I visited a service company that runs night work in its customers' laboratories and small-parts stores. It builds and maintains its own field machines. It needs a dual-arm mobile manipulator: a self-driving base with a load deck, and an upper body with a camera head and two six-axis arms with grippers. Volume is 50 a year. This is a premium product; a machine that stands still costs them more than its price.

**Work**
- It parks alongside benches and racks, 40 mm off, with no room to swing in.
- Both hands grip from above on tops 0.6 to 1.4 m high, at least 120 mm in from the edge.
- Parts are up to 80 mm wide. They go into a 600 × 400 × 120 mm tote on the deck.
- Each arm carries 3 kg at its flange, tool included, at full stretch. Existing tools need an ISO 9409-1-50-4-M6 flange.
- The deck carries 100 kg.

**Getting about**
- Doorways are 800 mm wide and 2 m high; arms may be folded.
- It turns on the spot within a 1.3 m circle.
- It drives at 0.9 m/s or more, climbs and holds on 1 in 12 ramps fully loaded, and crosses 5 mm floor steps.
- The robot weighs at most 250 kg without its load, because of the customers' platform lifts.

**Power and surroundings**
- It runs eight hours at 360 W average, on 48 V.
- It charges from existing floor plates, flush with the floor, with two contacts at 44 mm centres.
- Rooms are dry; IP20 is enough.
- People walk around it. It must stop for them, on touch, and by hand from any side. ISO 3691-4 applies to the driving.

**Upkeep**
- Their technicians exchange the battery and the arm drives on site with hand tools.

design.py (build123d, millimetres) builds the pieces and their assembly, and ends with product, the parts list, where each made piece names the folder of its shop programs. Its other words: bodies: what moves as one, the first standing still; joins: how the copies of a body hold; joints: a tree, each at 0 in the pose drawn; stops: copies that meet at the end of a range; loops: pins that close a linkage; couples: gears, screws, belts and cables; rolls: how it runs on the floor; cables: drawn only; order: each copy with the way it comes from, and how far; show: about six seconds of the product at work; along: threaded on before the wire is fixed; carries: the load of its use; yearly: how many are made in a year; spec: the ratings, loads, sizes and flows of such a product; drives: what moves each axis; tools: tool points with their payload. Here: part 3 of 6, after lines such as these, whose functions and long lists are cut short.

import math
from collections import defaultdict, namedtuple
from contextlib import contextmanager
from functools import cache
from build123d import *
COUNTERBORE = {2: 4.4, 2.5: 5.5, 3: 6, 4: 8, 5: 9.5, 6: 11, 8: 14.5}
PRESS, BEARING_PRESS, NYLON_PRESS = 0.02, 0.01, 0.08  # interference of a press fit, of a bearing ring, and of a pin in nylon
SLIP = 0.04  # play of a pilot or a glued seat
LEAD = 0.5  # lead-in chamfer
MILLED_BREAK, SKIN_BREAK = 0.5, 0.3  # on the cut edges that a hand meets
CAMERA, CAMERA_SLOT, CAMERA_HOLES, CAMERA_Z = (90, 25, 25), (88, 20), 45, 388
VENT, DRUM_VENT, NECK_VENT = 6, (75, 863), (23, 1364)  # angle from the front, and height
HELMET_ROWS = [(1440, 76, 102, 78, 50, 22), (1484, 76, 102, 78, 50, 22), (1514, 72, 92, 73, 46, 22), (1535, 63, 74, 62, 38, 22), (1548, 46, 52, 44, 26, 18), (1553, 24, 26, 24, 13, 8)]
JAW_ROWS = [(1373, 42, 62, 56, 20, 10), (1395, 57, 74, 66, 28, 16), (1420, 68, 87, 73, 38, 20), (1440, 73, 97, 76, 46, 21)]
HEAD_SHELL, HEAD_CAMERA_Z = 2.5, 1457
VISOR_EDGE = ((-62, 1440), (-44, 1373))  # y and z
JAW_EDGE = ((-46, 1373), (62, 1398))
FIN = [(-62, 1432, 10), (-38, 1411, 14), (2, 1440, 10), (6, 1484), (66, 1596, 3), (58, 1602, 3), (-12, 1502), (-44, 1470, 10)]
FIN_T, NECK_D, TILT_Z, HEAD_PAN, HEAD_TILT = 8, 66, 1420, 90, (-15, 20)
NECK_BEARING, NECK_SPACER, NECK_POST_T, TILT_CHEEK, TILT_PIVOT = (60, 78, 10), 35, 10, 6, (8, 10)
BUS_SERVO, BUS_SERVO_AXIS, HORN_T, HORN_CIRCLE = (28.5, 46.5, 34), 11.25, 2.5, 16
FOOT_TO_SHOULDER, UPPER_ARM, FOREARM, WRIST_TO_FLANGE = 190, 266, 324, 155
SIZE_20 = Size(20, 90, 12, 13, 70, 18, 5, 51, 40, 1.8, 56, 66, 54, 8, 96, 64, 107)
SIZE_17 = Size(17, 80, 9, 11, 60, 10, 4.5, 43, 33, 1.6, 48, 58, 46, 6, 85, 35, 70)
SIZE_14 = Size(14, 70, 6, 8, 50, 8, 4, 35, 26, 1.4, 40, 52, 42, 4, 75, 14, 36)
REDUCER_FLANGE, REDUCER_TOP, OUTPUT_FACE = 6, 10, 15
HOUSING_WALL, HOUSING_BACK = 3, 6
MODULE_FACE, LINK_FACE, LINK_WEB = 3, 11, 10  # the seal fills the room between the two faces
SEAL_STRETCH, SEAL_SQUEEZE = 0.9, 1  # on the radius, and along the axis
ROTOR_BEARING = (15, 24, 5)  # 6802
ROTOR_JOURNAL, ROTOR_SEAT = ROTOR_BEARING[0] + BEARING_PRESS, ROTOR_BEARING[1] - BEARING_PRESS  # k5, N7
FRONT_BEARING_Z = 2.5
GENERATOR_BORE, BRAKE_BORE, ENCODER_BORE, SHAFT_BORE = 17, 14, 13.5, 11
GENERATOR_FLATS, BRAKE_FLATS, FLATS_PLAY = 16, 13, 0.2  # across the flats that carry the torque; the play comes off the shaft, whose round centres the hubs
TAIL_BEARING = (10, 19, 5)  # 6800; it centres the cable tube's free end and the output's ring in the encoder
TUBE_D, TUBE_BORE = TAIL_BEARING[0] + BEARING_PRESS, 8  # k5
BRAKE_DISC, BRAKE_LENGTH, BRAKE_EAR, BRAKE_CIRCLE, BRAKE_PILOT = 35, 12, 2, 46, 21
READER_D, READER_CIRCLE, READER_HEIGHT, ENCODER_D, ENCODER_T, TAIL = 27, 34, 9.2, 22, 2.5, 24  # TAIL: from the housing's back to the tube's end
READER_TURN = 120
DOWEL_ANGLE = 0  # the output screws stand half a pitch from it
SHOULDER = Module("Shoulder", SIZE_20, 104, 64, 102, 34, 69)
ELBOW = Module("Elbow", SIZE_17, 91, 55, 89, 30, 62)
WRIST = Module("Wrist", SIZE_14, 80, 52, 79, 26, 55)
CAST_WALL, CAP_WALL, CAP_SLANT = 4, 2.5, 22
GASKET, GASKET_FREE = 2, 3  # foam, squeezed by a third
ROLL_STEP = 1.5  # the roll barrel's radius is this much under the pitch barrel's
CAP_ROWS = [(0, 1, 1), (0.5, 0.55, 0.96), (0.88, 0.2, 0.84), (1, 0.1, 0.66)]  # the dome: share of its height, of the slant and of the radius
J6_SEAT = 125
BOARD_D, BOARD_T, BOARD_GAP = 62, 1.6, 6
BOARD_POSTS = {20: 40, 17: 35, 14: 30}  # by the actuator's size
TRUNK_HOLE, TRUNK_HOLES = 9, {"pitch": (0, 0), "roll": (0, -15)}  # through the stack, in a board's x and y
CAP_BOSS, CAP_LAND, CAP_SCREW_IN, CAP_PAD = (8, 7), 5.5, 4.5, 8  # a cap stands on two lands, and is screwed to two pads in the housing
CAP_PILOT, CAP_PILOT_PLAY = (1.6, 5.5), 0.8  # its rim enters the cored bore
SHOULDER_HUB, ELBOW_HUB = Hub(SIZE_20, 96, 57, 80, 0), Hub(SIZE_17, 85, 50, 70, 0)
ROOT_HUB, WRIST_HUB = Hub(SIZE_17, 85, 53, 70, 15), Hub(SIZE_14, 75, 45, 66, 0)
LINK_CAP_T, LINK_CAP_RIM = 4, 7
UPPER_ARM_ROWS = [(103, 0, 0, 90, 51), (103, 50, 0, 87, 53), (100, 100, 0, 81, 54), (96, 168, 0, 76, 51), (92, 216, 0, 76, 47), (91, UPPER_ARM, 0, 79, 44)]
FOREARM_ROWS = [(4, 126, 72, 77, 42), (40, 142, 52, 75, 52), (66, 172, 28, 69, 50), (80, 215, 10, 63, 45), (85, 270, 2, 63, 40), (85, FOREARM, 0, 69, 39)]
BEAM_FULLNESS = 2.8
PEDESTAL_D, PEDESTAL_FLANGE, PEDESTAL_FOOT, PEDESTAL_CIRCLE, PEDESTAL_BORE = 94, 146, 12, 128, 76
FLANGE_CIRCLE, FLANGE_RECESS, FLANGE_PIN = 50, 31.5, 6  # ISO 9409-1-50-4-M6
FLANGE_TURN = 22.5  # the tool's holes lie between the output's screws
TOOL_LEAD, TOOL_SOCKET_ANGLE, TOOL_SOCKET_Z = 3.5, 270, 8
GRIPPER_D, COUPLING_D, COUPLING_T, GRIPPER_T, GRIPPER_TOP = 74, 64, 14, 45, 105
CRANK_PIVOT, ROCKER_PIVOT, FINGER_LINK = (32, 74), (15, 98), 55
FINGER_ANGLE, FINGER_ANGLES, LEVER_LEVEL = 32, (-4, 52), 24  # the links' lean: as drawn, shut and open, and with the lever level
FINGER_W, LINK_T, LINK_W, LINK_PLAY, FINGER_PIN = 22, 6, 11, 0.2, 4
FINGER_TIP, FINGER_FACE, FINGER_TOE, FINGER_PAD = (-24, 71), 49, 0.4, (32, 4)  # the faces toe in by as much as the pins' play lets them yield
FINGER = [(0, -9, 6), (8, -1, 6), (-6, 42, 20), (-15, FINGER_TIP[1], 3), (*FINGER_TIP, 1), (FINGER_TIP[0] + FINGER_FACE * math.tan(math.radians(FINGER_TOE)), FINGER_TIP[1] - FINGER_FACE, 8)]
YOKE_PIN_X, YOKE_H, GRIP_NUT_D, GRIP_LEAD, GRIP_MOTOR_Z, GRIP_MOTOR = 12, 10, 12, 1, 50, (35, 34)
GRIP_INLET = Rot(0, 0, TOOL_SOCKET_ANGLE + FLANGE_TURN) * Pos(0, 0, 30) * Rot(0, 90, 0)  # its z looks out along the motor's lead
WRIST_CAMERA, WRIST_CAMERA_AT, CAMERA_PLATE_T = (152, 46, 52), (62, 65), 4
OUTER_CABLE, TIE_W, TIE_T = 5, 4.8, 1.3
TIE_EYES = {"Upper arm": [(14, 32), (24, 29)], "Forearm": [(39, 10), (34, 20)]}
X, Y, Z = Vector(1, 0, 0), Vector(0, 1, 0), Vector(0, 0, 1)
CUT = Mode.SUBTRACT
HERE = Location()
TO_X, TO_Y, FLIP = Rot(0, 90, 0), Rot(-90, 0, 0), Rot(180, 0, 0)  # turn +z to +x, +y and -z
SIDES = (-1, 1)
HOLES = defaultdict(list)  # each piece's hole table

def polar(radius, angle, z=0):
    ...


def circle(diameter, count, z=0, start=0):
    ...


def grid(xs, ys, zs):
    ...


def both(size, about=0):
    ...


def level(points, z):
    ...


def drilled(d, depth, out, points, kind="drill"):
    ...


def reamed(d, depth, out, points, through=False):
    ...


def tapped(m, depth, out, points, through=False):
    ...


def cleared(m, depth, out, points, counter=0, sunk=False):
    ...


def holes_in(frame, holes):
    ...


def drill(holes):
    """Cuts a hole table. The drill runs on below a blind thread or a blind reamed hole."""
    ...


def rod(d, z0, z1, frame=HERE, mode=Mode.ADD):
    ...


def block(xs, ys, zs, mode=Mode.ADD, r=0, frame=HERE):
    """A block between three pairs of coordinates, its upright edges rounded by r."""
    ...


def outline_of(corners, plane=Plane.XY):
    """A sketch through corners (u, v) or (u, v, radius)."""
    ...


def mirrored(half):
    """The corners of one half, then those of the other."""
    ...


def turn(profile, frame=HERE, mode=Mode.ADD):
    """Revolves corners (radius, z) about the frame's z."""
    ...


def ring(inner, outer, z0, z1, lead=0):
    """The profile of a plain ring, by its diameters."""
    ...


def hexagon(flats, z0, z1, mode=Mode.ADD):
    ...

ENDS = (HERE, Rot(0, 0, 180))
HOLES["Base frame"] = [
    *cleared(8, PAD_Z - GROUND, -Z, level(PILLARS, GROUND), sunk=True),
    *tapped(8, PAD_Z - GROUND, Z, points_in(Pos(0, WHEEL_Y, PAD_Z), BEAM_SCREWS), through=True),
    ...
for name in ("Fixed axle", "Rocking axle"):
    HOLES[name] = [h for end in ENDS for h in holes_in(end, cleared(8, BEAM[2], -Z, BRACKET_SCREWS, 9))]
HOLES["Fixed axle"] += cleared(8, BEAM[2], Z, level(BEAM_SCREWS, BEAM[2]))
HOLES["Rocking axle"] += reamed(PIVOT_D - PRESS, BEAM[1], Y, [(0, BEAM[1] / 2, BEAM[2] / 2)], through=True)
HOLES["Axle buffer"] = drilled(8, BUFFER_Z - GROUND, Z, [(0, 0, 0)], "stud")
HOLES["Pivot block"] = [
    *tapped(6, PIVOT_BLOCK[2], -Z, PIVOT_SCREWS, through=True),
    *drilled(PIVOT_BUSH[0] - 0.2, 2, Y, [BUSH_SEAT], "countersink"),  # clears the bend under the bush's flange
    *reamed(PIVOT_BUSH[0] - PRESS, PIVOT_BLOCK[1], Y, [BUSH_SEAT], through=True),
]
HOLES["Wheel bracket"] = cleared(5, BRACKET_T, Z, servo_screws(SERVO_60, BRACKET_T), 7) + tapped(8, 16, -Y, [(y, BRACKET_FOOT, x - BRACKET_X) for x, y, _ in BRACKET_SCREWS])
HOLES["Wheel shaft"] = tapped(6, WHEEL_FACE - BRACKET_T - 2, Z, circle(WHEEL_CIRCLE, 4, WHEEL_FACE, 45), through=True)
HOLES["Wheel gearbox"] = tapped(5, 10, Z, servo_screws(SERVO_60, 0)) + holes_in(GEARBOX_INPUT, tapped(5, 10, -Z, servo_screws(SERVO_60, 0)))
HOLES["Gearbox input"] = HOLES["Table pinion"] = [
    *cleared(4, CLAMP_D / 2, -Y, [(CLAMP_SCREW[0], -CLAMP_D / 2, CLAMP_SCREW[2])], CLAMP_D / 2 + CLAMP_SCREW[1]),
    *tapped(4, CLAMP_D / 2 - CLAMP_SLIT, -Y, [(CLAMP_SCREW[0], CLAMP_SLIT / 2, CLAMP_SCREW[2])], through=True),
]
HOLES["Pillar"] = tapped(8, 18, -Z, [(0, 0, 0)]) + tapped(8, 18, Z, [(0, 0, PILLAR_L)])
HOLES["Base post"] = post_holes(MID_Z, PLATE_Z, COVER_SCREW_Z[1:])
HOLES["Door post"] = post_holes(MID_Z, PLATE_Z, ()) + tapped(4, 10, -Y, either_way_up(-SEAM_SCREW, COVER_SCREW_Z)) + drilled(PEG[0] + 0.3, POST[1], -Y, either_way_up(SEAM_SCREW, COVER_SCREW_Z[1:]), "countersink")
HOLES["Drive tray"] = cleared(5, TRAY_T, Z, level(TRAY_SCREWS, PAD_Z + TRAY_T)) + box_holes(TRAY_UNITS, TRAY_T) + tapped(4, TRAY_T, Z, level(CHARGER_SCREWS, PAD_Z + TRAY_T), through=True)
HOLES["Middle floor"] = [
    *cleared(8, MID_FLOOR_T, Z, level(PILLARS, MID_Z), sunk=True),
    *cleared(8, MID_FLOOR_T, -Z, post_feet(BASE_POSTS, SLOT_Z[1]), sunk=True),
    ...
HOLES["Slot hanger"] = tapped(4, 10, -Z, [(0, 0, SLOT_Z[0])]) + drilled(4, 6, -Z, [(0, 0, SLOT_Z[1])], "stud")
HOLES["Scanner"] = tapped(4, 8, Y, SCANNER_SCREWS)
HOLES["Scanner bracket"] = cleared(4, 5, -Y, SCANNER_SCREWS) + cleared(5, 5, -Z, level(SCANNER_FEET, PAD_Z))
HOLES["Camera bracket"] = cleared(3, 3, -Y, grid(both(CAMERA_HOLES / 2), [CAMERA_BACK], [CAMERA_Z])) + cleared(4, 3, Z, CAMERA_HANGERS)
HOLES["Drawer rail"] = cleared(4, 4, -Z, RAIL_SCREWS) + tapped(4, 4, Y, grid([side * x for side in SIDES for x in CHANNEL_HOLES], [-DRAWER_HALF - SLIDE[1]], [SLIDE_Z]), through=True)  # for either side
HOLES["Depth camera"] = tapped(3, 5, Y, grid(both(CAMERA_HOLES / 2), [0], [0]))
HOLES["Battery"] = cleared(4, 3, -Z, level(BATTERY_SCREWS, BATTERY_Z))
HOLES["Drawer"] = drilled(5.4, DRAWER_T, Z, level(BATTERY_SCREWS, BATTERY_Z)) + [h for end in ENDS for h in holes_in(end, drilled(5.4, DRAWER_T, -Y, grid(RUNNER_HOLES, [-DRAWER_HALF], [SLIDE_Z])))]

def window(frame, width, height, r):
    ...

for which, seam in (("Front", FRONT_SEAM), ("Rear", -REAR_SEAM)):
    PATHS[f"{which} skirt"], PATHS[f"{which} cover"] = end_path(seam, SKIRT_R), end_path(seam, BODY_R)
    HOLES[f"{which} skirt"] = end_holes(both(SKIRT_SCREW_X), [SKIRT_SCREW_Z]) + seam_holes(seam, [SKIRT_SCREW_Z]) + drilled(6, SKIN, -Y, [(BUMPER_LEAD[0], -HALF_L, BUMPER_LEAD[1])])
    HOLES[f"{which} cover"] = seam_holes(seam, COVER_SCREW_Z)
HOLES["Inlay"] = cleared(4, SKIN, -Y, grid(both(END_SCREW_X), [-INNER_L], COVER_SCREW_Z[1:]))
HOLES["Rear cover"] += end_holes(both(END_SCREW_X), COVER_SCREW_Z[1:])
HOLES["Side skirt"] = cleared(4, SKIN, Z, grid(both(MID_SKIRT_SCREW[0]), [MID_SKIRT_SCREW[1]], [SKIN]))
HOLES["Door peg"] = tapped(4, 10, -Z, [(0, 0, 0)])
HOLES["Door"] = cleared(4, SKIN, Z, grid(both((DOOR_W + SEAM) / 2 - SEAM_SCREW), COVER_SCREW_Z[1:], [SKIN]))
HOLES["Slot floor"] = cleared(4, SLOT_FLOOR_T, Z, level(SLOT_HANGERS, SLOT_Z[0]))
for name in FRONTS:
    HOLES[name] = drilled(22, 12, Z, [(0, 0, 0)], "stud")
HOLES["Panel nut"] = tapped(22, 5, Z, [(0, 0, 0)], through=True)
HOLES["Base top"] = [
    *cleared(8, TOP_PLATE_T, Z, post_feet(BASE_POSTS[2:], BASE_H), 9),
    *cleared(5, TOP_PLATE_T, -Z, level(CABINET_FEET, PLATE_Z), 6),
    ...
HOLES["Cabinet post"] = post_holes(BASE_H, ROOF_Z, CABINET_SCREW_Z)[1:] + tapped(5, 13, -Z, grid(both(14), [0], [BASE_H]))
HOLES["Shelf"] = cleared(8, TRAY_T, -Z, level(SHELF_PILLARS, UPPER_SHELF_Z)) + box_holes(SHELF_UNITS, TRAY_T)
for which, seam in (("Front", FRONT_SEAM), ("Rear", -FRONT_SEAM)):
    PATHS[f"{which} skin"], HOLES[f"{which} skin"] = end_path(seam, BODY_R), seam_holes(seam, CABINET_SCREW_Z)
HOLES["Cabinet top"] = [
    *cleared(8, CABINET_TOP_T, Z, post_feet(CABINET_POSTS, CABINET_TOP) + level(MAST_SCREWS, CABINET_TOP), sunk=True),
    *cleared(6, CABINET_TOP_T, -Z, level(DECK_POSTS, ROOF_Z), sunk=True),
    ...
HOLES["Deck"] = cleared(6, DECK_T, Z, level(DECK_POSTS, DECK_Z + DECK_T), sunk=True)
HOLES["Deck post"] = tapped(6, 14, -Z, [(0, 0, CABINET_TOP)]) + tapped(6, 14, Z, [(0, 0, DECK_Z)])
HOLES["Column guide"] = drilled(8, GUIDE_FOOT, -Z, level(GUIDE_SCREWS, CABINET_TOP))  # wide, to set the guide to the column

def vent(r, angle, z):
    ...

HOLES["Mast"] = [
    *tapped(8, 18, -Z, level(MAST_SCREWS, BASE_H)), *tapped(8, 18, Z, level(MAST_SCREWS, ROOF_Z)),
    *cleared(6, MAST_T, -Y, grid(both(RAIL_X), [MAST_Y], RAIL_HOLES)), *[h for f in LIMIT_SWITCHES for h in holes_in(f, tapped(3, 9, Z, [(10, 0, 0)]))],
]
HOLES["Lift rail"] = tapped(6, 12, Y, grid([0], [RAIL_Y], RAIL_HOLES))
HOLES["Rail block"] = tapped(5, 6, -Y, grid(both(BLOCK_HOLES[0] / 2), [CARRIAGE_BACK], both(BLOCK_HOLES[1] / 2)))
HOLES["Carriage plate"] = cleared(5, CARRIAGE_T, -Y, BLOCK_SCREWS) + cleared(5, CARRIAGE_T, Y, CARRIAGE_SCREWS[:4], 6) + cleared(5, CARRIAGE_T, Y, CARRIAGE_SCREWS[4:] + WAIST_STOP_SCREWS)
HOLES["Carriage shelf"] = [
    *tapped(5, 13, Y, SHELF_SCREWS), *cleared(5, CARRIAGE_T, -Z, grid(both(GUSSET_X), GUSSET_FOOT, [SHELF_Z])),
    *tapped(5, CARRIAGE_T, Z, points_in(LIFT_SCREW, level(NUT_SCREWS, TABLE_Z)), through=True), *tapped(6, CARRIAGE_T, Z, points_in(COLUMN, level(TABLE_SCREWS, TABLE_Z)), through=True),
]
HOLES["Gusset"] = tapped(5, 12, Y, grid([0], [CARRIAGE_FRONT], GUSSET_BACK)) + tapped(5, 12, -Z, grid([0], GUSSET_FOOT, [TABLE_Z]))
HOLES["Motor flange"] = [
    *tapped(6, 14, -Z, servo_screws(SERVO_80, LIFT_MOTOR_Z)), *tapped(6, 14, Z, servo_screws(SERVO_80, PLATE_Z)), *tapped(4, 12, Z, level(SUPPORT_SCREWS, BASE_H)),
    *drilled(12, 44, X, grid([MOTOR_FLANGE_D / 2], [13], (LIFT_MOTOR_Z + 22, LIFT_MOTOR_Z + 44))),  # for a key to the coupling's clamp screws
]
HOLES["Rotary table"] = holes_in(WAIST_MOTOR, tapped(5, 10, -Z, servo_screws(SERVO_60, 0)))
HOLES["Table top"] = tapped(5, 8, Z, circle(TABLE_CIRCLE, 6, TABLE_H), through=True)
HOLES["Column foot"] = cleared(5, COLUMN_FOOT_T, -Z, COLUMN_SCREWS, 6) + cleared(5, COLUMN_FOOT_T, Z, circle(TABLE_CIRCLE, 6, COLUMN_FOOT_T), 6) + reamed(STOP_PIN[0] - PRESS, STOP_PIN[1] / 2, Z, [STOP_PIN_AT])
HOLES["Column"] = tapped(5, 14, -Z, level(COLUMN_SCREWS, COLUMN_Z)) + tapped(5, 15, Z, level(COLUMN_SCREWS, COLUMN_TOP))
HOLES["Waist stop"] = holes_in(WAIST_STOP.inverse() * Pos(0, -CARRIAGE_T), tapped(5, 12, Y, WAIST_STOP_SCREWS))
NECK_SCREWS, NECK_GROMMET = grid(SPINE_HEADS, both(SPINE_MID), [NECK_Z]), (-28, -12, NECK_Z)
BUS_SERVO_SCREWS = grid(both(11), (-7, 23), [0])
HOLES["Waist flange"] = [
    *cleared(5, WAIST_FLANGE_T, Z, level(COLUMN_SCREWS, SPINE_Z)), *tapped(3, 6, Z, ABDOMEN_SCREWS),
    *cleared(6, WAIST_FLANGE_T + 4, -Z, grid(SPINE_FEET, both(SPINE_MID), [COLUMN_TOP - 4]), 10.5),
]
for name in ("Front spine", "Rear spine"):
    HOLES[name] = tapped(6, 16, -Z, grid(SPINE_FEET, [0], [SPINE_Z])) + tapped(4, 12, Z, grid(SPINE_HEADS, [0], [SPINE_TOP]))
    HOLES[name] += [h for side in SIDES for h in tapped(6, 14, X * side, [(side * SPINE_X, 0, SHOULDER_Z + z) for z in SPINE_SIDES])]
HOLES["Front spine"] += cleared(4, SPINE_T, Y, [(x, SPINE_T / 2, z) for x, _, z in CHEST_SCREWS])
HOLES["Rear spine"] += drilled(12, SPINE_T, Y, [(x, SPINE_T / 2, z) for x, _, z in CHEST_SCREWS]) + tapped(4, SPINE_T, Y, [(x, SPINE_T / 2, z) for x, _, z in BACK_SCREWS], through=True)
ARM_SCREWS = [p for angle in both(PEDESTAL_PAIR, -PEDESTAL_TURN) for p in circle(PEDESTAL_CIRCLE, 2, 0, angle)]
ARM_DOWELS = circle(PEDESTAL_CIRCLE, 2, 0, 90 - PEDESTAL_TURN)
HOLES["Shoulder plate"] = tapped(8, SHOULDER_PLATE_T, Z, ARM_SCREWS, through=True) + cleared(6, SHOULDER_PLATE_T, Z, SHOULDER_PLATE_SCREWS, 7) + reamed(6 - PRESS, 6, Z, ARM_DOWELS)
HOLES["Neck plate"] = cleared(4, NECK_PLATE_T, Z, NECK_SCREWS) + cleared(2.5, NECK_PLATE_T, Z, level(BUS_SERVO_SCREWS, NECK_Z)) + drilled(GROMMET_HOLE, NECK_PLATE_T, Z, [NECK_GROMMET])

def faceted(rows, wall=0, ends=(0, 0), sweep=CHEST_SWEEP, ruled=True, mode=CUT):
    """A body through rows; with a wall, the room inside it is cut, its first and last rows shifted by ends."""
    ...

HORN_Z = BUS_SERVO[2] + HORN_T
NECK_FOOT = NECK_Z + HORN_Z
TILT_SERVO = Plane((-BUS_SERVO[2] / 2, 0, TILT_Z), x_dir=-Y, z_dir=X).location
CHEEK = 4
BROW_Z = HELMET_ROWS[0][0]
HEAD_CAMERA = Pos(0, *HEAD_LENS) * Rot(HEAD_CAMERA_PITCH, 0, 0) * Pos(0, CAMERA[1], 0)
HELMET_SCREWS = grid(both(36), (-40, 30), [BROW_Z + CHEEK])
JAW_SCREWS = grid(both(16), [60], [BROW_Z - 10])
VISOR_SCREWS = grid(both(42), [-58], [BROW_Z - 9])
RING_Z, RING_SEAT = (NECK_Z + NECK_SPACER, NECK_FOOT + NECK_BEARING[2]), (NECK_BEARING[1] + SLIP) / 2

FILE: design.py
NECK_RING = [(RING_SEAT - 2, RING_Z[0]), (58, RING_Z[0]), (58, RING_Z[1] - LEAD), (58 - LEAD, RING_Z[1]), (RING_SEAT + LEAD, RING_Z[1]), (RING_SEAT, RING_Z[1] - LEAD), (RING_SEAT, NECK_FOOT), (RING_SEAT - 2, NECK_FOOT)]
HOLES["Neck ring"] = cleared(4, RING_Z[1] - RING_Z[0], Z, level(NECK_SCREWS, RING_Z[1]))
HOLES["Bus servo"] = tapped(2.5, 5, -Z, BUS_SERVO_SCREWS)
HOLES["Servo horn"] = tapped(2, 4.5, Z, circle(HORN_CIRCLE, 4, HORN_Z, 45), through=True)


def make_bus_servo():
    with BuildPart() as servo:
        block(both(BUS_SERVO[0] / 2), (-BUS_SERVO_AXIS, BUS_SERVO[1] - BUS_SERVO_AXIS), (0, BUS_SERVO[2]), r=2)
        rod(21, BUS_SERVO[2] - 3, BUS_SERVO[2], mode=CUT)
        drill(HOLES["Bus servo"])
    return servo.part


def make_servo_horn():
    with BuildPart() as horn:
        rod(20.5, BUS_SERVO[2] - 2.8, HORN_Z)
        drill(HOLES["Servo horn"])
    return horn.part


def make_neck_ring():  # its bearing takes the head's weight and knocks off the pan servo
    with BuildPart() as seat:
        turn(NECK_RING)
        drill(HOLES["Neck ring"])
    return seat.part


def make_neck():
    r, top, journal = NECK_D / 2, TILT_Z - 37, NECK_BEARING[0] / 2 - 0.15
    with BuildPart() as neck:
        turn([(0, NECK_FOOT), (journal - 1, NECK_FOOT), (journal, NECK_FOOT + 1), (journal, RING_Z[1]), (r, RING_Z[1]), (r, top), (26, top), (26, NECK_FOOT + CHEEK), (0, NECK_FOOT + CHEEK)])
        block(both(15), (-12, TILT_Z - RING_Z[1] - 2), (-NECK_POST_T, 0), r=2, frame=TILT_SERVO)
        drill(cleared(2, CHEEK, -Z, circle(HORN_CIRCLE, 4, NECK_FOOT, 45)) + drilled(13, CHEEK, -Z, [(0, -19, NECK_FOOT)]) + vent(r, *NECK_VENT))
        drill(holes_in(TILT_SERVO, cleared(2.5, NECK_POST_T, Z, BUS_SERVO_SCREWS) + drilled(5, NECK_POST_T, Z, [(0, 0, 0)])))
    return neck.part


def make_head_frame():
    front = VISOR_SCREWS[0][1]
    with BuildPart() as frame:
        block(both(44), (front, JAW_SCREWS[0][1]), (BROW_Z, BROW_Z + CHEEK), r=3)
        block(both(47), (front, front + CHEEK), (BROW_Z - 14, BROW_Z + CHEEK))  # apron
        for near in (HORN_Z, -NECK_POST_T - 3 - TILT_CHEEK):
            block(both(14), (TILT_Z - BROW_Z - 2, 14), (near, near + TILT_CHEEK), r=1, frame=TILT_SERVO)
        block(both(32), (0, 3), (-32.5, 8), frame=HEAD_CAMERA)
        block(both(24), (JAW_SCREWS[0][1] - 8, JAW_SCREWS[0][1]), (BROW_Z - 16, BROW_Z))
        block(both(14), (-45, -8), (BROW_Z, BROW_Z + CHEEK), CUT, 6)
        drill(holes_in(TILT_SERVO, cleared(2, TILT_CHEEK, -Z, circle(HORN_CIRCLE, 4, HORN_Z, 45)) + drilled(TILT_PIVOT[0] + 0.4, TILT_CHEEK, Z, [(0, 0, -NECK_POST_T - 3)])))
        drill(cleared(3, CHEEK, Z, HELMET_SCREWS) + cleared(3, CHEEK, -Y, VISOR_SCREWS) + drilled(4, 8, Y, JAW_SCREWS) + holes_in(HEAD_CAMERA, cleared(3, 3, -Y, grid(both(CAMERA_HOLES / 2), [0], [0]))))
    return frame.part


def make_helmet():
    with BuildPart() as helmet:
        for wall in (0, HEAD_SHELL):
            faceted(HELMET_ROWS[:2], wall, sweep=1.1)
            faceted([(z - wall * (k > 0), *rest) for k, (z, *rest) in enumerate(HELMET_ROWS[1:])], wall, sweep=1.1, ruled=False)
        for x, y, z in HELMET_SCREWS:
            rod(9, z, HELMET_ROWS[4][0] - 3, Pos(x, y))
        drill(drilled(4, 7, -Z, HELMET_SCREWS))
        window(Pos(0, -HELMET_ROWS[0][2], HEAD_CAMERA_Z) * TO_Y, 80, 17, 8)
    return helmet.part


def edge_plane(edge):
    (y0, z0), (y1, z1) = edge
    return Plane((0, y0, z0), x_dir=X, z_dir=(0, z0 - z1, y1 - y0))


@cache
def face_shell():
    with BuildPart() as shell:
        faceted(JAW_ROWS, sweep=1.1)
        faceted(JAW_ROWS, HEAD_SHELL, sweep=1.1)
    return shell.part


def make_visor():
    with BuildPart() as visor:
        add(face_shell())
        split(bisect_by=edge_plane(VISOR_EDGE), keep=Keep.BOTTOM)
        with BuildPart():  # two bosses that end in the shell
            for p in VISOR_SCREWS:
                rod(9, -45, 0, Pos(p) * TO_Y)
            faceted(JAW_ROWS, HEAD_SHELL / 2, sweep=1.1, mode=Mode.INTERSECT)
        drill(drilled(4, 8, Y, VISOR_SCREWS))
    return visor.part


def make_jaw():
    with BuildPart() as jaw:
        add(face_shell())
        split(bisect_by=edge_plane(VISOR_EDGE), keep=Keep.TOP)
        split(bisect_by=edge_plane(JAW_EDGE), keep=Keep.TOP)
        for p in JAW_SCREWS:
            rod(10, 0, 13.2, Pos(p) * TO_Y)
        drill(cleared(3, 20, Y, [(x, y + 20, z) for x, y, z in JAW_SCREWS], 17))
    return jaw.part


def make_fin():
    with BuildPart() as fin:
        extrude(outline_of(FIN, Plane.YZ), FIN_T / 2, both=True)
        chamfer(fin.faces().filter_by(Axis.X).edges(), 1.5)
    return fin.part


# ======== Actuators ========


def stack_top(s):
    return -s.depth - 1 - s.coil


def housing_back(s):
    return stack_top(s) - s.stack - s.coil - 1 - HOUSING_BACK


def flange_screws(s, z, start=0):
    return circle(s.flange - 6, s.screws, z, start)


def output_screws(s, z):
    return circle(s.output_circle, s.output_screws, z, DOWEL_ANGLE + 180 / s.output_screws)


def output_dowel(s, z):
    return circle(s.output_circle, 1, z, DOWEL_ANGLE)


def brake_screws(z):
    return circle(BRAKE_CIRCLE, 3, z, 90)


def lead_holes(s, z):
    return [polar(s.brake / 2 + 2, angle, z) for angle in (260, 270, 280)]


def link_holes(s, counter=0):
    """In a link's face, which is z = 0 with the link above it."""
    floor = OUTPUT_FACE - LINK_FACE
    return cleared(4, LINK_WEB + counter - floor, -Z, output_screws(s, floor)) + reamed(3 + SLIP, 4, -Z, output_dowel(s, floor)) + (drilled(COUNTERBORE[4], counter, Z, output_screws(s, LINK_WEB + counter), "counterbore") if counter else [])


def pilot(s):
    """The recess in a link's face that centres it on the output, from its floor to its mouth."""
    return [(s.output / 2, OUTPUT_FACE - LINK_FACE), (s.output / 2, LEAD), (s.output / 2 + LEAD, 0)]


for s in (SIZE_20, SIZE_17, SIZE_14):
    HOLES[f"Motor housing {s.name}"] = [
        *cleared(3, HOUSING_WALL, Z, flange_screws(s, 0)),
        *tapped(3, HOUSING_BACK + 1, -Z, brake_screws(housing_back(s))),
        *drilled(2.5, HOUSING_BACK + 1, -Z, lead_holes(s, housing_back(s))),
    ]
    HOLES[f"Reducer output {s.name}"] = tapped(4, 9, Z, output_screws(s, OUTPUT_FACE)) + drilled(3, 5, Z, output_dowel(s, OUTPUT_FACE))
    HOLES[f"Brake {s.name}"] = tapped(2, 4, Z, circle(READER_CIRCLE, 2, BRAKE_LENGTH, READER_TURN), through=True)


def motor_housing_profile(s):
    bore, wall, back = (s.motor + SLIP) / 2, s.motor / 2 + HOUSING_WALL - SLIP / 2, housing_back(s)
    shoulder, floor, seat, lip = stack_top(s) - s.stack, back + HOUSING_BACK, ROTOR_SEAT / 2, (BRAKE_PILOT + SLIP) / 2
    outside = [(lip, back), (wall - LEAD, back), (wall, back + LEAD), (wall, -HOUSING_WALL), (s.flange / 2, -HOUSING_WALL), (s.flange / 2, 0)]
    inside = [(bore + LEAD, 0), (bore, -LEAD), (bore, shoulder), (bore - 1, shoulder), (bore - 1, floor), (seat + LEAD, floor), (seat, floor - LEAD), (seat, floor - ROTOR_BEARING[2]), (lip, floor - ROTOR_BEARING[2])]
    return outside + inside


def make_motor_housing(s):
    with BuildPart() as housing:
        turn(motor_housing_profile(s))
        drill(HOLES[f"Motor housing {s.name}"])
    return housing.part


def rotor_shaft_profile(s):
    journal, generator, brake, encoder = ROTOR_JOURNAL / 2, (GENERATOR_BORE - SLIP) / 2, (BRAKE_BORE - SLIP) / 2, (ENCODER_BORE - SLIP) / 2
    seat, back, top, c = (s.rotor_bore - SLIP) / 2, housing_back(s), FRONT_BEARING_Z + ROTOR_BEARING[2], 0.3
    collar, rotor_end, end = stack_top(s) + 2, stack_top(s) - s.stack - 2, back - BRAKE_LENGTH - 3.5
    rear = [(SHAFT_BORE / 2, end), (encoder - c, end), (encoder, end + c), (encoder, end + 2.5), (brake, end + 3), (brake, back), (journal, back + 1), (journal, back + HOUSING_BACK), (generator, back + HOUSING_BACK)]
    middle = [(generator, rotor_end), (seat - LEAD, rotor_end), (seat, rotor_end + LEAD), (seat, collar), (seat + 1.5, collar), (seat + 1.5, -s.depth - 1), (generator, -s.depth - 1)]
    front = [(generator, FRONT_BEARING_Z - c), (generator - c, FRONT_BEARING_Z), (journal, FRONT_BEARING_Z), (journal, top - c), (journal - c, top), (SHAFT_BORE / 2, top)]
    return rear + middle + front


def shaft_flats(s):
    """Width, the shaft's end, and the shoulder where they stop."""
    return [(GENERATOR_FLATS - FLATS_PLAY, FRONT_BEARING_Z + ROTOR_BEARING[2], -s.depth - 1), (BRAKE_FLATS - FLATS_PLAY, rotor_shaft_profile(s)[0][1], housing_back(s))]


def bore_flats(bore, width, zs):
    for side in SIDES:
        block((side * width / 2, side * bore / 2), both(4), zs)


def make_rotor_shaft(s):
    with BuildPart() as shaft:
        turn(rotor_shaft_profile(s))
        for width, *zs in shaft_flats(s):
            for side in SIDES:
                block((side * width / 2, side * width), both(width), zs, CUT)
    return shaft.part


def make_cable_tube(s):
    with BuildPart() as tube:
        turn(ring(TUBE_BORE, TUBE_D, housing_back(s) - TAIL, OUTPUT_FACE - 1))
    return tube.part


PLUG_Z = FRONT_BEARING_Z + ROTOR_BEARING[2]  # its rim stands on the bearing's outer ring
TUBE_PLUG = [((TUBE_D + SLIP) / 2, PLUG_Z + LEAD), (10, PLUG_Z + LEAD), (10 + LEAD, PLUG_Z), *ring(TUBE_D + SLIP, ROTOR_BEARING[1] - SLIP, PLUG_Z, OUTPUT_FACE - 1, 0.3)[2:]]


def make_tube_plug():
    with BuildPart() as plug:
        turn(TUBE_PLUG)
    return plug.part


def make_reducer(s):
    """Circular spline and the crossed roller bearing's outer ring."""
    race, body = s.output / 2 + 0.4, s.flange / 2 - 6.2
    with BuildPart() as case:
        turn([(s.gap / 2 + 2, -s.depth), (s.motor / 2, -s.depth), (s.motor / 2, 0), (s.flange / 2, 0), (s.flange / 2, REDUCER_FLANGE), (body, REDUCER_FLANGE), (body, REDUCER_TOP), (race, REDUCER_TOP), (race, 1), (s.gap / 2 + 2, 1)])
        drill(cleared(3, REDUCER_FLANGE, Z, flange_screws(s, REDUCER_FLANGE)))
    return case.part


def make_reducer_output(s):
    """Flexspline and the crossed roller bearing's inner ring."""
    seat, r, cup = ROTOR_SEAT / 2, (s.output - SLIP) / 2, s.gap / 2 + 0.5
    with BuildPart() as output:
        turn([(seat - 1.5, 1.5), (cup, 1.5), (cup, -s.depth), (cup + 1, -s.depth), (cup + 1, 1.5), (r, 1.5), (r, OUTPUT_FACE - LEAD), (r - LEAD, OUTPUT_FACE), (seat, OUTPUT_FACE), (seat, FRONT_BEARING_Z), (seat - 1.5, FRONT_BEARING_Z)])
        drill(HOLES[f"Reducer output {s.name}"])
    return output.part


def make_wave_generator(s):
    with BuildPart() as generator:
        turn(ring(GENERATOR_BORE, s.gap, -s.depth - 1, 0.5, LEAD))
        bore_flats(GENERATOR_BORE, GENERATOR_FLATS, (-s.depth, -0.5))
    return generator.part


def make_stator(s):
    """The stack between its two potted end windings."""
    a, b, top, bottom = s.gap / 2, s.motor / 2, stack_top(s), stack_top(s) - s.stack
    with BuildPart() as stator:
        turn([(a, bottom), (a + 1.3, bottom), (a + 1.3, bottom - s.coil), (b - 2, bottom - s.coil), (b - 2, bottom), (b - 0.3, bottom), (b, bottom + 0.3), (b, top), (b - 2, top), (b - 2, top + s.coil), (a + 1.3, top + s.coil), (a + 1.3, top), (a, top)])
    return stator.part


def make_rotor(s):
    with BuildPart() as rotor:
        turn(ring(s.rotor_bore, s.gap - 1.2, stack_top(s) - s.stack - 2, stack_top(s) + 2, 0.3))
    return rotor.part

def make_brake(s):
    with BuildPart() as brake:
        with BuildSketch():
            with PolarLocations(BRAKE_CIRCLE / 2 - 3, 3, 90):
                SlotOverall(14, 8)
        extrude(amount=BRAKE_EAR)
        rod(s.brake, 0, BRAKE_LENGTH)
        with BuildSketch(Plane.XY.offset(BRAKE_EAR)):
            with PolarLocations(BRAKE_CIRCLE / 2 + 4, 3, 90):
                SlotOverall(14.5, 6.5)
        extrude(amount=BRAKE_LENGTH, mode=CUT)
        rod(BRAKE_PILOT, -0.8, 0)
        rod(19, -0.8, BRAKE_LENGTH, mode=CUT)
        rod(READER_D + SLIP, BRAKE_LENGTH - 1, BRAKE_LENGTH, mode=CUT)
        rod(BRAKE_DISC + 1, 2.2, 4.8, mode=CUT)  # the disc's room between plate and armature
        drill(cleared(3, BRAKE_EAR, Z, brake_screws(BRAKE_EAR)) + HOLES[f"Brake {s.name}"])
    return brake.part


def make_brake_disc():
    """It floats on the shaft's flats, so that both faces brake."""
    with BuildPart() as disc:
        turn(ring(BRAKE_BORE, 18, 0.5, 8))
        turn(ring(18, BRAKE_DISC, 2.5, 4.5))
        bore_flats(BRAKE_BORE, BRAKE_FLATS, (0.5, 8))
    return disc.part


TAIL_BEARING_Z = READER_HEIGHT - TAIL_BEARING[2]


def make_encoder_reader():
    """A cup over the motor's ring; its floor holds the tail bearing, and reads that ring below and the output's ring above."""
    with BuildPart() as reader:
        with BuildSketch():
            SlotOverall(READER_CIRCLE + 5, 5)
        extrude(amount=2)
        rod(READER_D, -0.8, READER_HEIGHT)
        rod(ENCODER_D + 2, -0.8, TAIL_BEARING_Z - 0.4, mode=CUT)
        rod(TAIL_BEARING[1] - 2, 0, READER_HEIGHT, mode=CUT)
        rod(TAIL_BEARING[1] - BEARING_PRESS, TAIL_BEARING_Z, READER_HEIGHT, mode=CUT)
        drill(cleared(2, 2, Z, circle(READER_CIRCLE, 2, 2)))
    return reader.part


def make_joint_seal(s):
    """Its band grips the reducer's flange, and its lip runs on the link's face."""
    a, b, grip = s.flange / 2, s.seal / 2, s.flange / 2 - SEAL_STRETCH
    with BuildPart() as seal:
        turn([(grip, MODULE_FACE), (b + 0.5, MODULE_FACE), (b, LINK_FACE - 0.6), (b - 1.5, LINK_FACE + SEAL_SQUEEZE), (a + 0.3, LINK_FACE + SEAL_SQUEEZE), (a, REDUCER_FLANGE), (grip, REDUCER_FLANGE)])
    return seal.part


# ======== Modules ========


def pitch_frame(m):
    return Pos(0, m.pitch_seat, 0) * TO_Y


def roll_frame(m):
    return Pos(0, 0, m.roll_seat)


def slant_frame(m):
    """The housing's face under the cap, looking out."""
    return Pos(0, -m.slant, 0) * Rot(90 + CAP_SLANT, 0, 0)


def board_frame(m, k):
    """The underside of a board of the stack; its parts look toward the cap."""
    foot = m.pitch_seat + housing_back(m.size) - BRAKE_EAR - BOARD_POSTS[m.size.name]
    return Pos(0, foot - k * (BOARD_T + BOARD_GAP), 0) * TO_Y * Rot(0, 180, 0)


def socket_face(m):
    return board_frame(m, 2) * Pos(0, 0, BOARD_T)


def module_cap_screws(m, z=0):
    return grid(both(m.d / 2 - CAP_SCREW_IN), [0], [z])


def slant_ring(outer, inner, frame=HERE):
    """A ring round the pitch axis, by its radii, as the slanted face cuts it."""
    stretch = 1 / math.cos(math.radians(CAP_SLANT))
    with BuildSketch(Plane(frame)) as section:
        Ellipse(outer, outer * stretch)
        Ellipse(inner, inner * stretch, mode=CUT)
    return section.sketch


def actuator_seat(s, depth):
    """The bore and recess that take an actuator, from the bottom to the mouth."""
    bore, recess = s.motor / 2 + HOUSING_WALL, s.flange / 2 + 0.2
    return [(bore, -depth), (bore, -HOUSING_WALL - LEAD), (bore + LEAD, -HOUSING_WALL), (recess, -HOUSING_WALL), (recess, MODULE_FACE)]


SEAT_LENGTH = 13
for m in (SHOULDER, ELBOW, WRIST):
    HOLES[f"{m.name} housing"] = [h for f in (pitch_frame(m), roll_frame(m)) for h in holes_in(f, tapped(3, 8, Z, flange_screws(m.size, -HOUSING_WALL)))]
    HOLES[f"{m.name} housing"] += holes_in(slant_frame(m), tapped(3, 7, Z, module_cap_screws(m)))


@cache
def module_skin(m):
    """Both barrels, before the slanted face is cut."""
    with BuildPart() as skin:
        r, end = m.d / 2, m.pitch_seat + MODULE_FACE
        turn([(0, -m.crown - 10), (r, -m.crown - 10), (r, end - 5), (m.size.seal / 2 + 1, end), (0, end)], TO_Y * Rot(0, 0, 90))
        r, end = r - ROLL_STEP, m.roll_seat + MODULE_FACE
        turn([(0, 0), (r, 0), (r, end - 20), (m.size.seal / 2 + 0.8, end), (0, end)], Rot(0, 0, 90))
        fillet(skin.edges().filter_by(GeomType.BSPLINE), 8)
    return skin.part


@cache
def module_room(m):
    """The cored hollow, with 1.5 of stock in both bores and its prints beyond the three mouths."""
    neck = m.size.motor / 2 + HOUSING_WALL - 1.5
    with BuildPart() as room:
        r, seat = m.d / 2 - CAST_WALL, m.pitch_seat
        turn([(0, -m.crown - 22), (r, -m.crown - 20), (r, seat - SEAT_LENGTH - 4, 4), (neck, seat - SEAT_LENGTH), (neck, seat + 25), (0, seat + 27)], TO_Y * Rot(0, 0, 45))
        r, seat = r - ROLL_STEP, m.roll_seat
        turn([(0, 0), (r - 1, 0), (r - 1, seat - SEAT_LENGTH - 6, 4), (neck, seat - SEAT_LENGTH), (neck, seat + 25), (0, seat + 27)], Rot(0, 0, 90))
        for end in ENDS:  # the cap's pads
            pad = [(m.d / 2 - CAP_PAD, 4), (m.d / 2 - CAP_PAD, -10, 3), (m.d / 2, -18), (m.d / 2, 4)]
            extrude(outline_of(pad, Plane(slant_frame(m) * end * Plane.XZ.location)), 5, both=True, mode=CUT)
    return room.part


def make_module_housing(m):
    with BuildPart() as housing:
        add(module_skin(m))
        split(bisect_by=Plane(slant_frame(m)), keep=Keep.BOTTOM)
        add(module_room(m), mode=CUT)
        for frame in (pitch_frame(m), roll_frame(m)):
            turn([(0, -SEAT_LENGTH - 3), *actuator_seat(m.size, SEAT_LENGTH + 3), (0, MODULE_FACE)], frame, CUT)
        drill(HOLES[f"{m.name} housing"])
    return housing.part


def dome(m, wall):
    sections, rim = [], m.slant + GASKET / math.cos(math.radians(CAP_SLANT))
    for height, lean, spread in CAP_ROWS:
        r = m.d / 2 * spread - wall * (1 - 0.6 * height**3)
        with BuildSketch(Plane(Pos(0, wall * height**3 - rim - (m.crown - rim) * height, 0) * Rot(90 + CAP_SLANT * lean, 0, 0))) as section:
            Ellipse(r, r / math.cos(math.radians(CAP_SLANT * lean)))
        sections.append(section.sketch)
    return sections


def make_module_cap(m):
    slant, r, pilot_r = slant_frame(m), m.d / 2, m.d / 2 - CAST_WALL - CAP_PILOT_PLAY
    rim = slant * Pos(0, 0, GASKET)
    with BuildPart() as cap:
        loft(dome(m, 0))
        with BuildPart(mode=CUT):  # the hollow, less two bosses
            loft(dome(m, CAP_WALL))
            for p in module_cap_screws(m):
                rod(CAP_BOSS[0], 0, m.crown, slant * Pos(p), CUT)
        extrude(slant_ring(r - 1.5, pilot_r - CAP_PILOT[0], rim), 2, dir=-Y)
        with BuildPart():
            extrude(slant_ring(pilot_r, pilot_r - CAP_PILOT[0], rim), CAP_PILOT[1], dir=Y)
            block(both(r), both(9), both(CAP_PILOT[1]), CUT, frame=slant)
        for p in module_cap_screws(m):
            rod(CAP_LAND, 0, GASKET, slant * Pos(p))
        drill(holes_in(slant, cleared(3, m.crown, Z, module_cap_screws(m, m.crown), m.crown - CAP_BOSS[1])))
        for end in ENDS:  # each screw's well is open to the side
            block((r - CAP_SCREW_IN, r), both(COUNTERBORE[3] / 2), (CAP_BOSS[1], m.crown), CUT, frame=slant * end)
    return cap.part


def make_cap_gasket(m):
    with BuildPart() as gasket:
        extrude(slant_ring(m.d / 2, m.d / 2 - CAST_WALL), GASKET_FREE)
        for p in module_cap_screws(m):
            rod(CAP_LAND + 0.2, 0, GASKET_FREE, Pos(p), CUT)
    return gasket.part


def make_board():
    with BuildPart() as board:
        with BuildSketch():
            Circle(BOARD_D / 2)
            with Locations(*brake_screws(0)):
                Circle(1.6, mode=CUT)
            with Locations(*TRUNK_HOLES.values()):
                Circle(TRUNK_HOLE / 2, mode=CUT)
        extrude(amount=BOARD_T)
    return board.part


for length in (*BOARD_POSTS.values(), BOARD_GAP):
    HOLES[f"Standoff M3x{length}"] = tapped(3, 5, Z, [(0, 0, length)], through=True) + drilled(3, 6, Z, [(0, 0, 0)], "stud")


def make_standoff(length):
    with BuildPart() as standoff:
        hexagon(4.7, 0, length)
        rod(3, -6, 0)
        drill(HOLES[f"Standoff M3x{length}"][:1])
    return standoff.part


# ======== Links ========

UPPER_ARM_HUBS = ((SHOULDER_HUB, pitch_frame(SHOULDER) * Pos(0, 0, LINK_FACE)), (ELBOW_HUB, Pos(0, 0, UPPER_ARM) * pitch_frame(ELBOW) * Pos(0, 0, LINK_FACE)))
FOREARM_HUBS = ((ROOT_HUB, roll_frame(ELBOW) * Pos(0, 0, LINK_FACE)), (WRIST_HUB, Pos(0, 0, FOREARM) * pitch_frame(WRIST) * Pos(0, 0, LINK_FACE)))
LINKS = {"Upper arm": (UPPER_ARM_ROWS, UPPER_ARM_HUBS), "Forearm": (FOREARM_ROWS, FOREARM_HUBS)}
WEB_STOCK, WEB_HOLE = 1, 26  # the web is cast thicker and spot-faced
SEAT_WALL = 5  # round a cap's seat that is sunk into the beam


def cap_frame(hub):
    return Pos(0, 0, hub.length) * Rot(hub.slant, 0, 0)


def cap_screws(d, z):
    return circle(d - LINK_CAP_RIM, 2, z)


for name, (rows, hubs) in LINKS.items():
    for hub, frame in hubs:
        HOLES[name] += holes_in(frame, link_holes(hub.size, WEB_STOCK + 1)) + holes_in(frame * cap_frame(hub), tapped(2, 5, Z, cap_screws(hub.cap, 0)))


def beam_section(row, grow=0):
    """A full oval, square to the beam's path."""
    y, z, lean, width, thickness = row
    bulge = lambda v: math.copysign(abs(v) ** (2 / BEAM_FULLNESS), v)
    with BuildSketch(Plane(Pos(0, y, z) * Rot(-lean, 0, 0))) as section:
        with BuildLine():
            Spline(*[((width / 2 + grow) * bulge(round(u, 9)), (thickness / 2 + grow) * bulge(round(v, 9))) for u, v, _ in circle(2, 16)], periodic=True)
        make_face()
    return section.sketch


@cache
def link_skin(name):
    rows, hubs = LINKS[name]
    with BuildPart() as skin:
        for hub, frame in hubs:
            r, top = hub.d / 2, hub.length + hub.d / 2 * math.tan(math.radians(hub.slant))
            with BuildPart() as boss:
                turn([(0, 0), (r, 0), (r - 1, top - 12, 40), (hub.cap / 2 + 1.5, top), (0, top)], frame * Rot(0, 0, 90 if hub is SHOULDER_HUB else -90))
                if hub.slant:
                    seat = Plane(frame * cap_frame(hub))
                    split(bisect_by=seat, keep=Keep.BOTTOM)
                    fillet(boss.faces().filter_by(seat).edges(), 1)
        loft([beam_section(row) for row in rows])
    return skin.part


@cache
def link_room(name):
    """The cored hollow, with its prints beyond both faces of each hub."""
    rows, hubs = LINKS[name]
    with BuildPart() as room:
        loft([beam_section(row, -CAST_WALL) for row in rows])
        for hub, frame in hubs:
            r, mouth, web = hub.d / 2 - CAST_WALL - 1, hub.cap / 2 - LINK_CAP_RIM, LINK_WEB + WEB_STOCK
            rim = hub.length - 8 - mouth * math.tan(math.radians(hub.slant))
            rod(2 * r - 6, 0, web + 0.9, frame, CUT)
            if hub.slant:  # a ledge across the beam keeps a wall under and behind the sunk seat
                back = hub.cap / 2 + 1 + SEAT_WALL
                ledge = [(0, -SEAT_WALL), (back, -SEAT_WALL, 3), (back, 30), (0, 30)]
                extrude(outline_of(ledge, Plane(frame * cap_frame(hub) * Plane.YZ.location)), hub.d / 2, both=True, mode=CUT)
            turn([(0, -21), (WEB_HOLE / 2, -20), (WEB_HOLE / 2, web - 0.5), (r, web + 1, 3), (r, rim - 3), (mouth, rim), (mouth, hub.length + 28), (0, hub.length + 30)], frame)
    return room.part


def break_boss(d, face, edge=MILLED_BREAK):
    turn([(d / 2 - 2 * edge, edge), (d / 2 + edge, -2 * edge), (d / 2 + edge, edge)], face, CUT)


def link(name):
    with BuildPart() as casting:
        add(link_skin(name))
        add(link_room(name), mode=CUT)
        for hub, frame in LINKS[name][1]:
            turn([(0, OUTPUT_FACE - LINK_FACE), *pilot(hub.size), (0, 0)], frame, CUT)
            break_boss(hub.d, frame * FLIP)
            if hub.slant:  # the cap's seat is sunk into the rising beam
                rod(hub.cap + 2, 0, 30, frame * cap_frame(hub), CUT)
            else:
                break_boss(hub.cap + 3, frame * cap_frame(hub))
        drill(HOLES[name])
    return casting.part


def make_upper_arm():
    return link("Upper arm")


def make_forearm():
    return link("Forearm")


def make_link_cap(d):
    spigot = d / 2 - LINK_CAP_RIM - 1
    with BuildPart() as cap:
        turn([(0, 1.5), (spigot - 2, 1.5), (spigot - 2, -2), (spigot - LEAD, -2), (spigot, 0), (d / 2, 0), (d / 2, LINK_CAP_T - 0.5, 1), (d / 4, LINK_CAP_T + 0.5, 100), (0, LINK_CAP_T + 0.5)])
        drill(cleared(2, LINK_CAP_T + 1, Z, cap_screws(d, LINK_CAP_T + 1), 3))
    return cap.part


PEDESTAL_LENGTH = FOOT_TO_SHOULDER - SHOULDER.roll_seat - LINK_FACE
PEDESTAL = [
    (WEB_HOLE / 2, OUTPUT_FACE - LINK_FACE), *pilot(SIZE_20), (PEDESTAL_D / 2, 0), (PEDESTAL_D / 2, PEDESTAL_LENGTH - PEDESTAL_FOOT),
    (PEDESTAL_FLANGE / 2 - 1, PEDESTAL_LENGTH - PEDESTAL_FOOT), (PEDESTAL_FLANGE / 2, PEDESTAL_LENGTH - PEDESTAL_FOOT + 1), (PEDESTAL_FLANGE / 2, PEDESTAL_LENGTH),
    (PEDESTAL_BORE / 2 + LEAD, PEDESTAL_LENGTH), (PEDESTAL_BORE / 2, PEDESTAL_LENGTH - LEAD), (PEDESTAL_BORE / 2, LINK_WEB), (WEB_HOLE / 2, LINK_WEB),
]
HOLES["Pedestal"] = link_holes(SIZE_20) + holes_in(Pos(0, 0, PEDESTAL_LENGTH) * FLIP, cleared(8, PEDESTAL_FOOT, -Z, ARM_SCREWS) + reamed(6 + SLIP, PEDESTAL_FOOT, -Z, ARM_DOWELS, through=True))


def make_pedestal():
    with BuildPart() as pedestal:
        turn(PEDESTAL)
        drill(HOLES["Pedestal"])
    return pedestal.part


SLEEVE_FOOT = WRIST.roll_seat - J6_SEAT - HOUSING_WALL  # in the frame of J6's actuator
SLEEVE_SHOULDER, SLEEVE_GRIP = SLEEVE_FOOT + HOUSING_WALL + MODULE_FACE + 0.3, 9
WRIST_SLEEVE = [
    *actuator_seat(SIZE_14, -SLEEVE_FOOT)[::-1], (SIZE_14.flange / 2 - LEAD, SLEEVE_FOOT), (SIZE_14.flange / 2 + 0.15, SLEEVE_FOOT + LEAD), (SIZE_14.flange / 2 + 0.15, SLEEVE_SHOULDER),
    (WRIST.d / 2 - 1.5, SLEEVE_SHOULDER), (WRIST.d / 2, SLEEVE_SHOULDER + 1.5), (WRIST.d / 2, MODULE_FACE - 1), (WRIST.d / 2 - 1, MODULE_FACE),
]
HOLES["Wrist sleeve"] = [
    *tapped(3, 8, Z, flange_screws(SIZE_14, -HOUSING_WALL, 30)),
    *drilled(COUNTERBORE[3], -HOUSING_WALL - SLEEVE_FOOT - SLEEVE_GRIP, Z, flange_screws(SIZE_14, -HOUSING_WALL), "counterbore"),
    *cleared(3, SLEEVE_GRIP, -Z, flange_screws(SIZE_14, SLEEVE_FOOT)),
]


def make_wrist_sleeve():
    with BuildPart() as sleeve:
        turn(WRIST_SLEEVE)
        drill(HOLES["Wrist sleeve"])
    return sleeve.part


FLANGE_T = WRIST_TO_FLANGE - J6_SEAT - LINK_FACE
TOOL_FLANGE = [
    (8, OUTPUT_FACE - LINK_FACE), *pilot(SIZE_14), (SIZE_14.seal / 2, 0), (SIZE_14.seal / 2, FLANGE_T - 1), (SIZE_14.seal / 2 - 1, FLANGE_T),
    (FLANGE_RECESS / 2 + 0.3, FLANGE_T), (FLANGE_RECESS / 2, FLANGE_T - 0.3), (FLANGE_RECESS / 2, FLANGE_T - 7), (8, FLANGE_T - 7),
]
HOLES["Tool flange"] = link_holes(SIZE_14, FLANGE_T - LINK_WEB) + tapped(6, 11, Z, circle(FLANGE_CIRCLE, 4, FLANGE_T, 45 - FLANGE_TURN)) + reamed(FLANGE_PIN - PRESS, 6, Z, circle(FLANGE_CIRCLE, 1, FLANGE_T, 90 - FLANGE_TURN))
TOOL_SOCKET = Rot(0, 0, TOOL_SOCKET_ANGLE) * Pos(SIZE_14.seal / 2, 0, TOOL_SOCKET_Z) * TO_X
HOLES["Tool flange"] += holes_in(TOOL_SOCKET, tapped(8, 8, Z, [(0, 0, 0)]) + drilled(5, 30.5, Z, [(0, 0, 0)]))
HOLES["Tool socket"] = drilled(8, 6, Z, [(0, 0, 0), (0, 0, 8)], "stud")
HOLES["Tool plug"] = tapped(8, 8, -Z, [(0, 0, 2)])
PLUG_OUTLET = (-12, 0, 18)


def make_tool_socket():
    with BuildPart() as socket:
        rod(8, -6, 8)
        hexagon(10, 0, 2)
    return socket.part


def make_tool_plug():
    x, _, z = PLUG_OUTLET
    with BuildPart() as plug:
        turn([(0, 2), (5.5, 2), (5.5, 10), (5, 10), (5, z + 5, 3), (0, z + 5)])
        rod(7, x, 0, Pos(0, 0, z) * TO_X)
        drill(HOLES["Tool plug"])
    return plug.part


def make_tool_flange():
    with BuildPart() as flange:
        turn(TOOL_FLANGE)
        drill(HOLES["Tool flange"])
    return flange.part


# ======== Grippers ========

FLANGE_SCREWS, FLANGE_DOWEL = circle(FLANGE_CIRCLE, 4, 0, 45), circle(FLANGE_CIRCLE, 1, 0, 90)
GRIPPER_COUPLING = [
    (8, -6), (FLANGE_RECESS / 2 - LEAD, -6), (FLANGE_RECESS / 2 - SLIP / 2, LEAD - 6), (FLANGE_RECESS / 2 - SLIP / 2, 0),
    (COUPLING_D / 2, 0), (COUPLING_D / 2, COUPLING_T - LEAD), (COUPLING_D / 2 - LEAD, COUPLING_T), (8, COUPLING_T),
]
HOLES["Gripper coupling"] = cleared(6, COUPLING_T, Z, level(FLANGE_SCREWS, COUPLING_T), 7) + reamed(FLANGE_PIN + SLIP, COUPLING_T, -Z, FLANGE_DOWEL, through=True)
HOLES["Gripper coupling"] += [h for side in SIDES for h in tapped(4, 9, X * side, [(side * COUPLING_D / 2, 0, COUPLING_T / 2)])]
GRIP_MOTOR_SCREWS = circle(26, 2, GRIP_MOTOR_Z)
HOLES["Grip motor"] = tapped(3, 5, Z, GRIP_MOTOR_SCREWS)
GRIPPER_PIVOTS = [(side * x, -GRIPPER_T / 2, z) for side in SIDES for x, z in (CRANK_PIVOT, ROCKER_PIVOT)]
ROCKER_OFFSET = (ROCKER_PIVOT[0] - CRANK_PIVOT[0], ROCKER_PIVOT[1] - CRANK_PIVOT[1])
LEVER = CRANK_PIVOT[0] - YOKE_PIN_X
TIGHT_PIN, RUNNING_PIN = FINGER_PIN - PRESS, FINGER_PIN + 0.05
HOLES["Crank"] = HOLES["Rocker"] = reamed(RUNNING_PIN, LINK_T, Z, [(0, 0, LINK_T)], through=True) + reamed(TIGHT_PIN, LINK_T, Z, [(0, FINGER_LINK, LINK_T)], through=True)
HOLES["Gripper body"] = reamed(FINGER_PIN - NYLON_PRESS, GRIPPER_T, -Y, GRIPPER_PIVOTS, through=True)
HOLES["Finger"] = reamed(RUNNING_PIN, FINGER_W, Z, [(0, 0, FINGER_W), (*ROCKER_OFFSET, FINGER_W)], through=True)
HOLES["Yoke"] = reamed(TIGHT_PIN, FINGER_W, Z, grid(both(YOKE_PIN_X), [0], [FINGER_W]), through=True) + reamed(GRIP_NUT_D, YOKE_H, Y, [(0, YOKE_H / 2, FINGER_W / 2)], through=True)


def make_gripper_coupling():
    with BuildPart() as coupling:
        turn(GRIPPER_COUPLING)
        drill(HOLES["Gripper coupling"])
    return coupling.part


def make_gripper_body():
    floor, slot = GRIP_MOTOR_Z + 4, FINGER_W / 2 + LINK_T + 2 * LINK_PLAY
    with BuildPart() as body:
        rod(GRIPPER_D, 0.5, 20)
        with BuildSketch(Plane.XY.offset(20)):
            RectangleRounded(GRIPPER_D - 4, GRIPPER_D - 4, 33)
        with BuildSketch(Plane.XY.offset(floor)):
            RectangleRounded(78, GRIPPER_T, 4)
        loft(ruled=True)
        extrude(outline_of(mirrored([(35, floor), (44, CRANK_PIVOT[1] + 2, 12), (22, GRIPPER_TOP, 6)]), Plane.XZ), GRIPPER_T / 2, both=True)
        block(both(50), both(slot), (floor, GRIPPER_TOP), CUT)
        turn([(0, 0), (COUPLING_D / 2 + 0.15, 0), (COUPLING_D / 2 + 0.15, COUPLING_T), (29, COUPLING_T), (29, 22), (19, GRIP_MOTOR_Z), (4, GRIP_MOTOR_Z), (4, floor), (0, floor)], mode=CUT)
        rod(TOOL_LEAD + 1, 0, GRIPPER_D, GRIP_INLET, CUT)
        drill(cleared(3, 4, -Z, GRIP_MOTOR_SCREWS) + HOLES["Gripper body"])
        drill([h for side in SIDES for h in cleared(4, 6, X * side, [(side * GRIPPER_D / 2, 0, COUPLING_T / 2)], 2)])
    return body.part


def make_crank():
    with BuildPart() as crank:
        with BuildSketch():
            SlotCenterPoint((0, FINGER_LINK / 2), (0, 0), LINK_W)
            with Locations(Rot(0, 0, LEVER_LEVEL)):
                SlotCenterPoint((-(LEVER + 3) / 2, 0), (0, 0), 9)
            for corner in ((-LINK_W / 2, 3, 0), (-1, -LINK_W / 2, 0)):
                fillet(vertices().sort_by_distance(corner)[0], 4)
            with Locations(Rot(0, 0, LEVER_LEVEL)):
                SlotCenterPoint((-LEVER - 1.3, 0), (0.4 - LEVER, 0), FINGER_PIN + 0.1, mode=CUT)
        extrude(amount=LINK_T)
        drill(HOLES["Crank"])
    return crank.part


def make_rocker():
    with BuildPart() as rocker:
        with BuildSketch():
            SlotCenterPoint((0, FINGER_LINK / 2), (0, 0), LINK_W)
        extrude(amount=LINK_T)
        drill(HOLES["Rocker"])
    return rocker.part


def make_finger():
    with BuildPart() as finger:
        extrude(outline_of(FINGER), FINGER_W)
        drill(HOLES["Finger"])
    return finger.part


def make_finger_pad():
    with BuildPart() as pad:
        block(both(FINGER_W / 2), both(FINGER_PAD[0] / 2), (0, FINGER_PAD[1]), r=2)
    return pad.part


def make_palm_plate():
    with BuildPart() as plate:
        block(both(19), both(9), (0, 1.5), r=4)
    return plate.part


def make_yoke():
    with BuildPart() as yoke:
        block(both(YOKE_PIN_X + 4.5), both(YOKE_H / 2), (0, FINGER_W), r=2)
        drill(HOLES["Yoke"])
    return yoke.part


def make_grip_motor():
    with BuildPart() as motor:
        rod(GRIP_MOTOR[0], GRIP_MOTOR_Z - GRIP_MOTOR[1], GRIP_MOTOR_Z)
        rod(6.3, GRIP_MOTOR_Z - 20, GRIP_MOTOR_Z, mode=CUT)
        drill(HOLES["Grip motor"])
    return motor.part


def make_grip_nut():
    """Its flange draws the yoke down as the fingers shut."""
    with BuildPart() as nut:
        turn(ring(6.1, GRIP_NUT_D - SLIP, 0, YOKE_H))
        turn(ring(6.1, GRIP_NUT_D + 4, YOKE_H, YOKE_H + 2))
    return nut.part


def make_grip_screw():
    with BuildPart() as screw:
        rod(6, GRIP_MOTOR_Z - 19.8, ROCKER_PIVOT[1] - 6)
    return screw.part


WRIST_CAMERA_SCREWS = grid(both(20, WRIST_CAMERA_AT[0] / 2), [WRIST_CAMERA_AT[1] - 14], [0])
HOLES["Camera plate"] = cleared(6, CAMERA_PLATE_T, -Z, FLANGE_SCREWS + FLANGE_DOWEL) + cleared(4, CAMERA_PLATE_T, -Z, WRIST_CAMERA_SCREWS)
HOLES["Wrist camera"] = tapped(4, 9, Z, WRIST_CAMERA_SCREWS)


def make_camera_plate():
    x, y = WRIST_CAMERA_AT[0] / 2, WRIST_CAMERA_AT[1] - 6
    with BuildPart() as plate:
        extrude(outline_of([(-38, -36, 28), (36, -36, 28), (x + 30, y, 5), (x - 30, y, 5), (-38, 22, 28)]), CAMERA_PLATE_T)
        rod(FLANGE_RECESS + 0.3, 0, CAMERA_PLATE_T, mode=CUT)
        drill(HOLES["Camera plate"])
    return plate.part


def make_wrist_camera():
    (length, width, depth), (x, y) = WRIST_CAMERA, WRIST_CAMERA_AT
    with BuildPart() as camera:
        block(both(length / 2, x), both(width / 2, y), (-depth, 0), r=8)
        chamfer(camera.faces().filter_by(Axis.Z).edges(), 2)
        drill(HOLES["Wrist camera"] + drilled(16, 2, Z, grid((x + 8, x + 34, x + 60), [y + 6], [0])) + drilled(6, 3, Y, grid(both(40, x + 16), [y + width / 2], [-12])))
    return camera.part


def make_cable_strap(name):
    row = (0, 0, 0, *LINKS[name][0][3][3:])
    with BuildPart() as strap:
        extrude(beam_section(row, 0.5 + TIE_T), TIE_W / 2, both=True)
        for eye in TIE_EYES[name]:
            rod(OUTER_CABLE + 11, *both(TIE_W / 2), Pos(*eye))
        extrude(beam_section(row, 0.5), TIE_W / 2, both=True, mode=CUT)
        for eye in TIE_EYES[name]:
            rod(OUTER_CABLE + 3, *both(TIE_W / 2), Pos(*eye), CUT)
    return strap.part


# ======== Putting it together: each copy's place, its body, and its step ========

PLACES, BODIES = defaultdict(list), defaultdict(list, base=[])
JOINS, JOINTS, COUPLES, LOOPS, STOPS, DRIVES, TOOLS, CABLES, ORDER = ([] for _ in range(9))
BENCHES = [ORDER]  # the steps of the groups that are being built


def numbers(vector):
    return [round(v, 6) + 0.0 for v in vector]


def place(piece, frame, body):
    PLACES[piece].append(frame)
    BODIES[body].append(f"{piece}-{len(PLACES[piece])}")
    return BODIES[body][-1]


def step(names, direction, travel):
    BENCHES[-1].append({"put": list(names), "from": numbers(direction), "travel": travel} if BENCHES[-1] else {"put": list(names)})
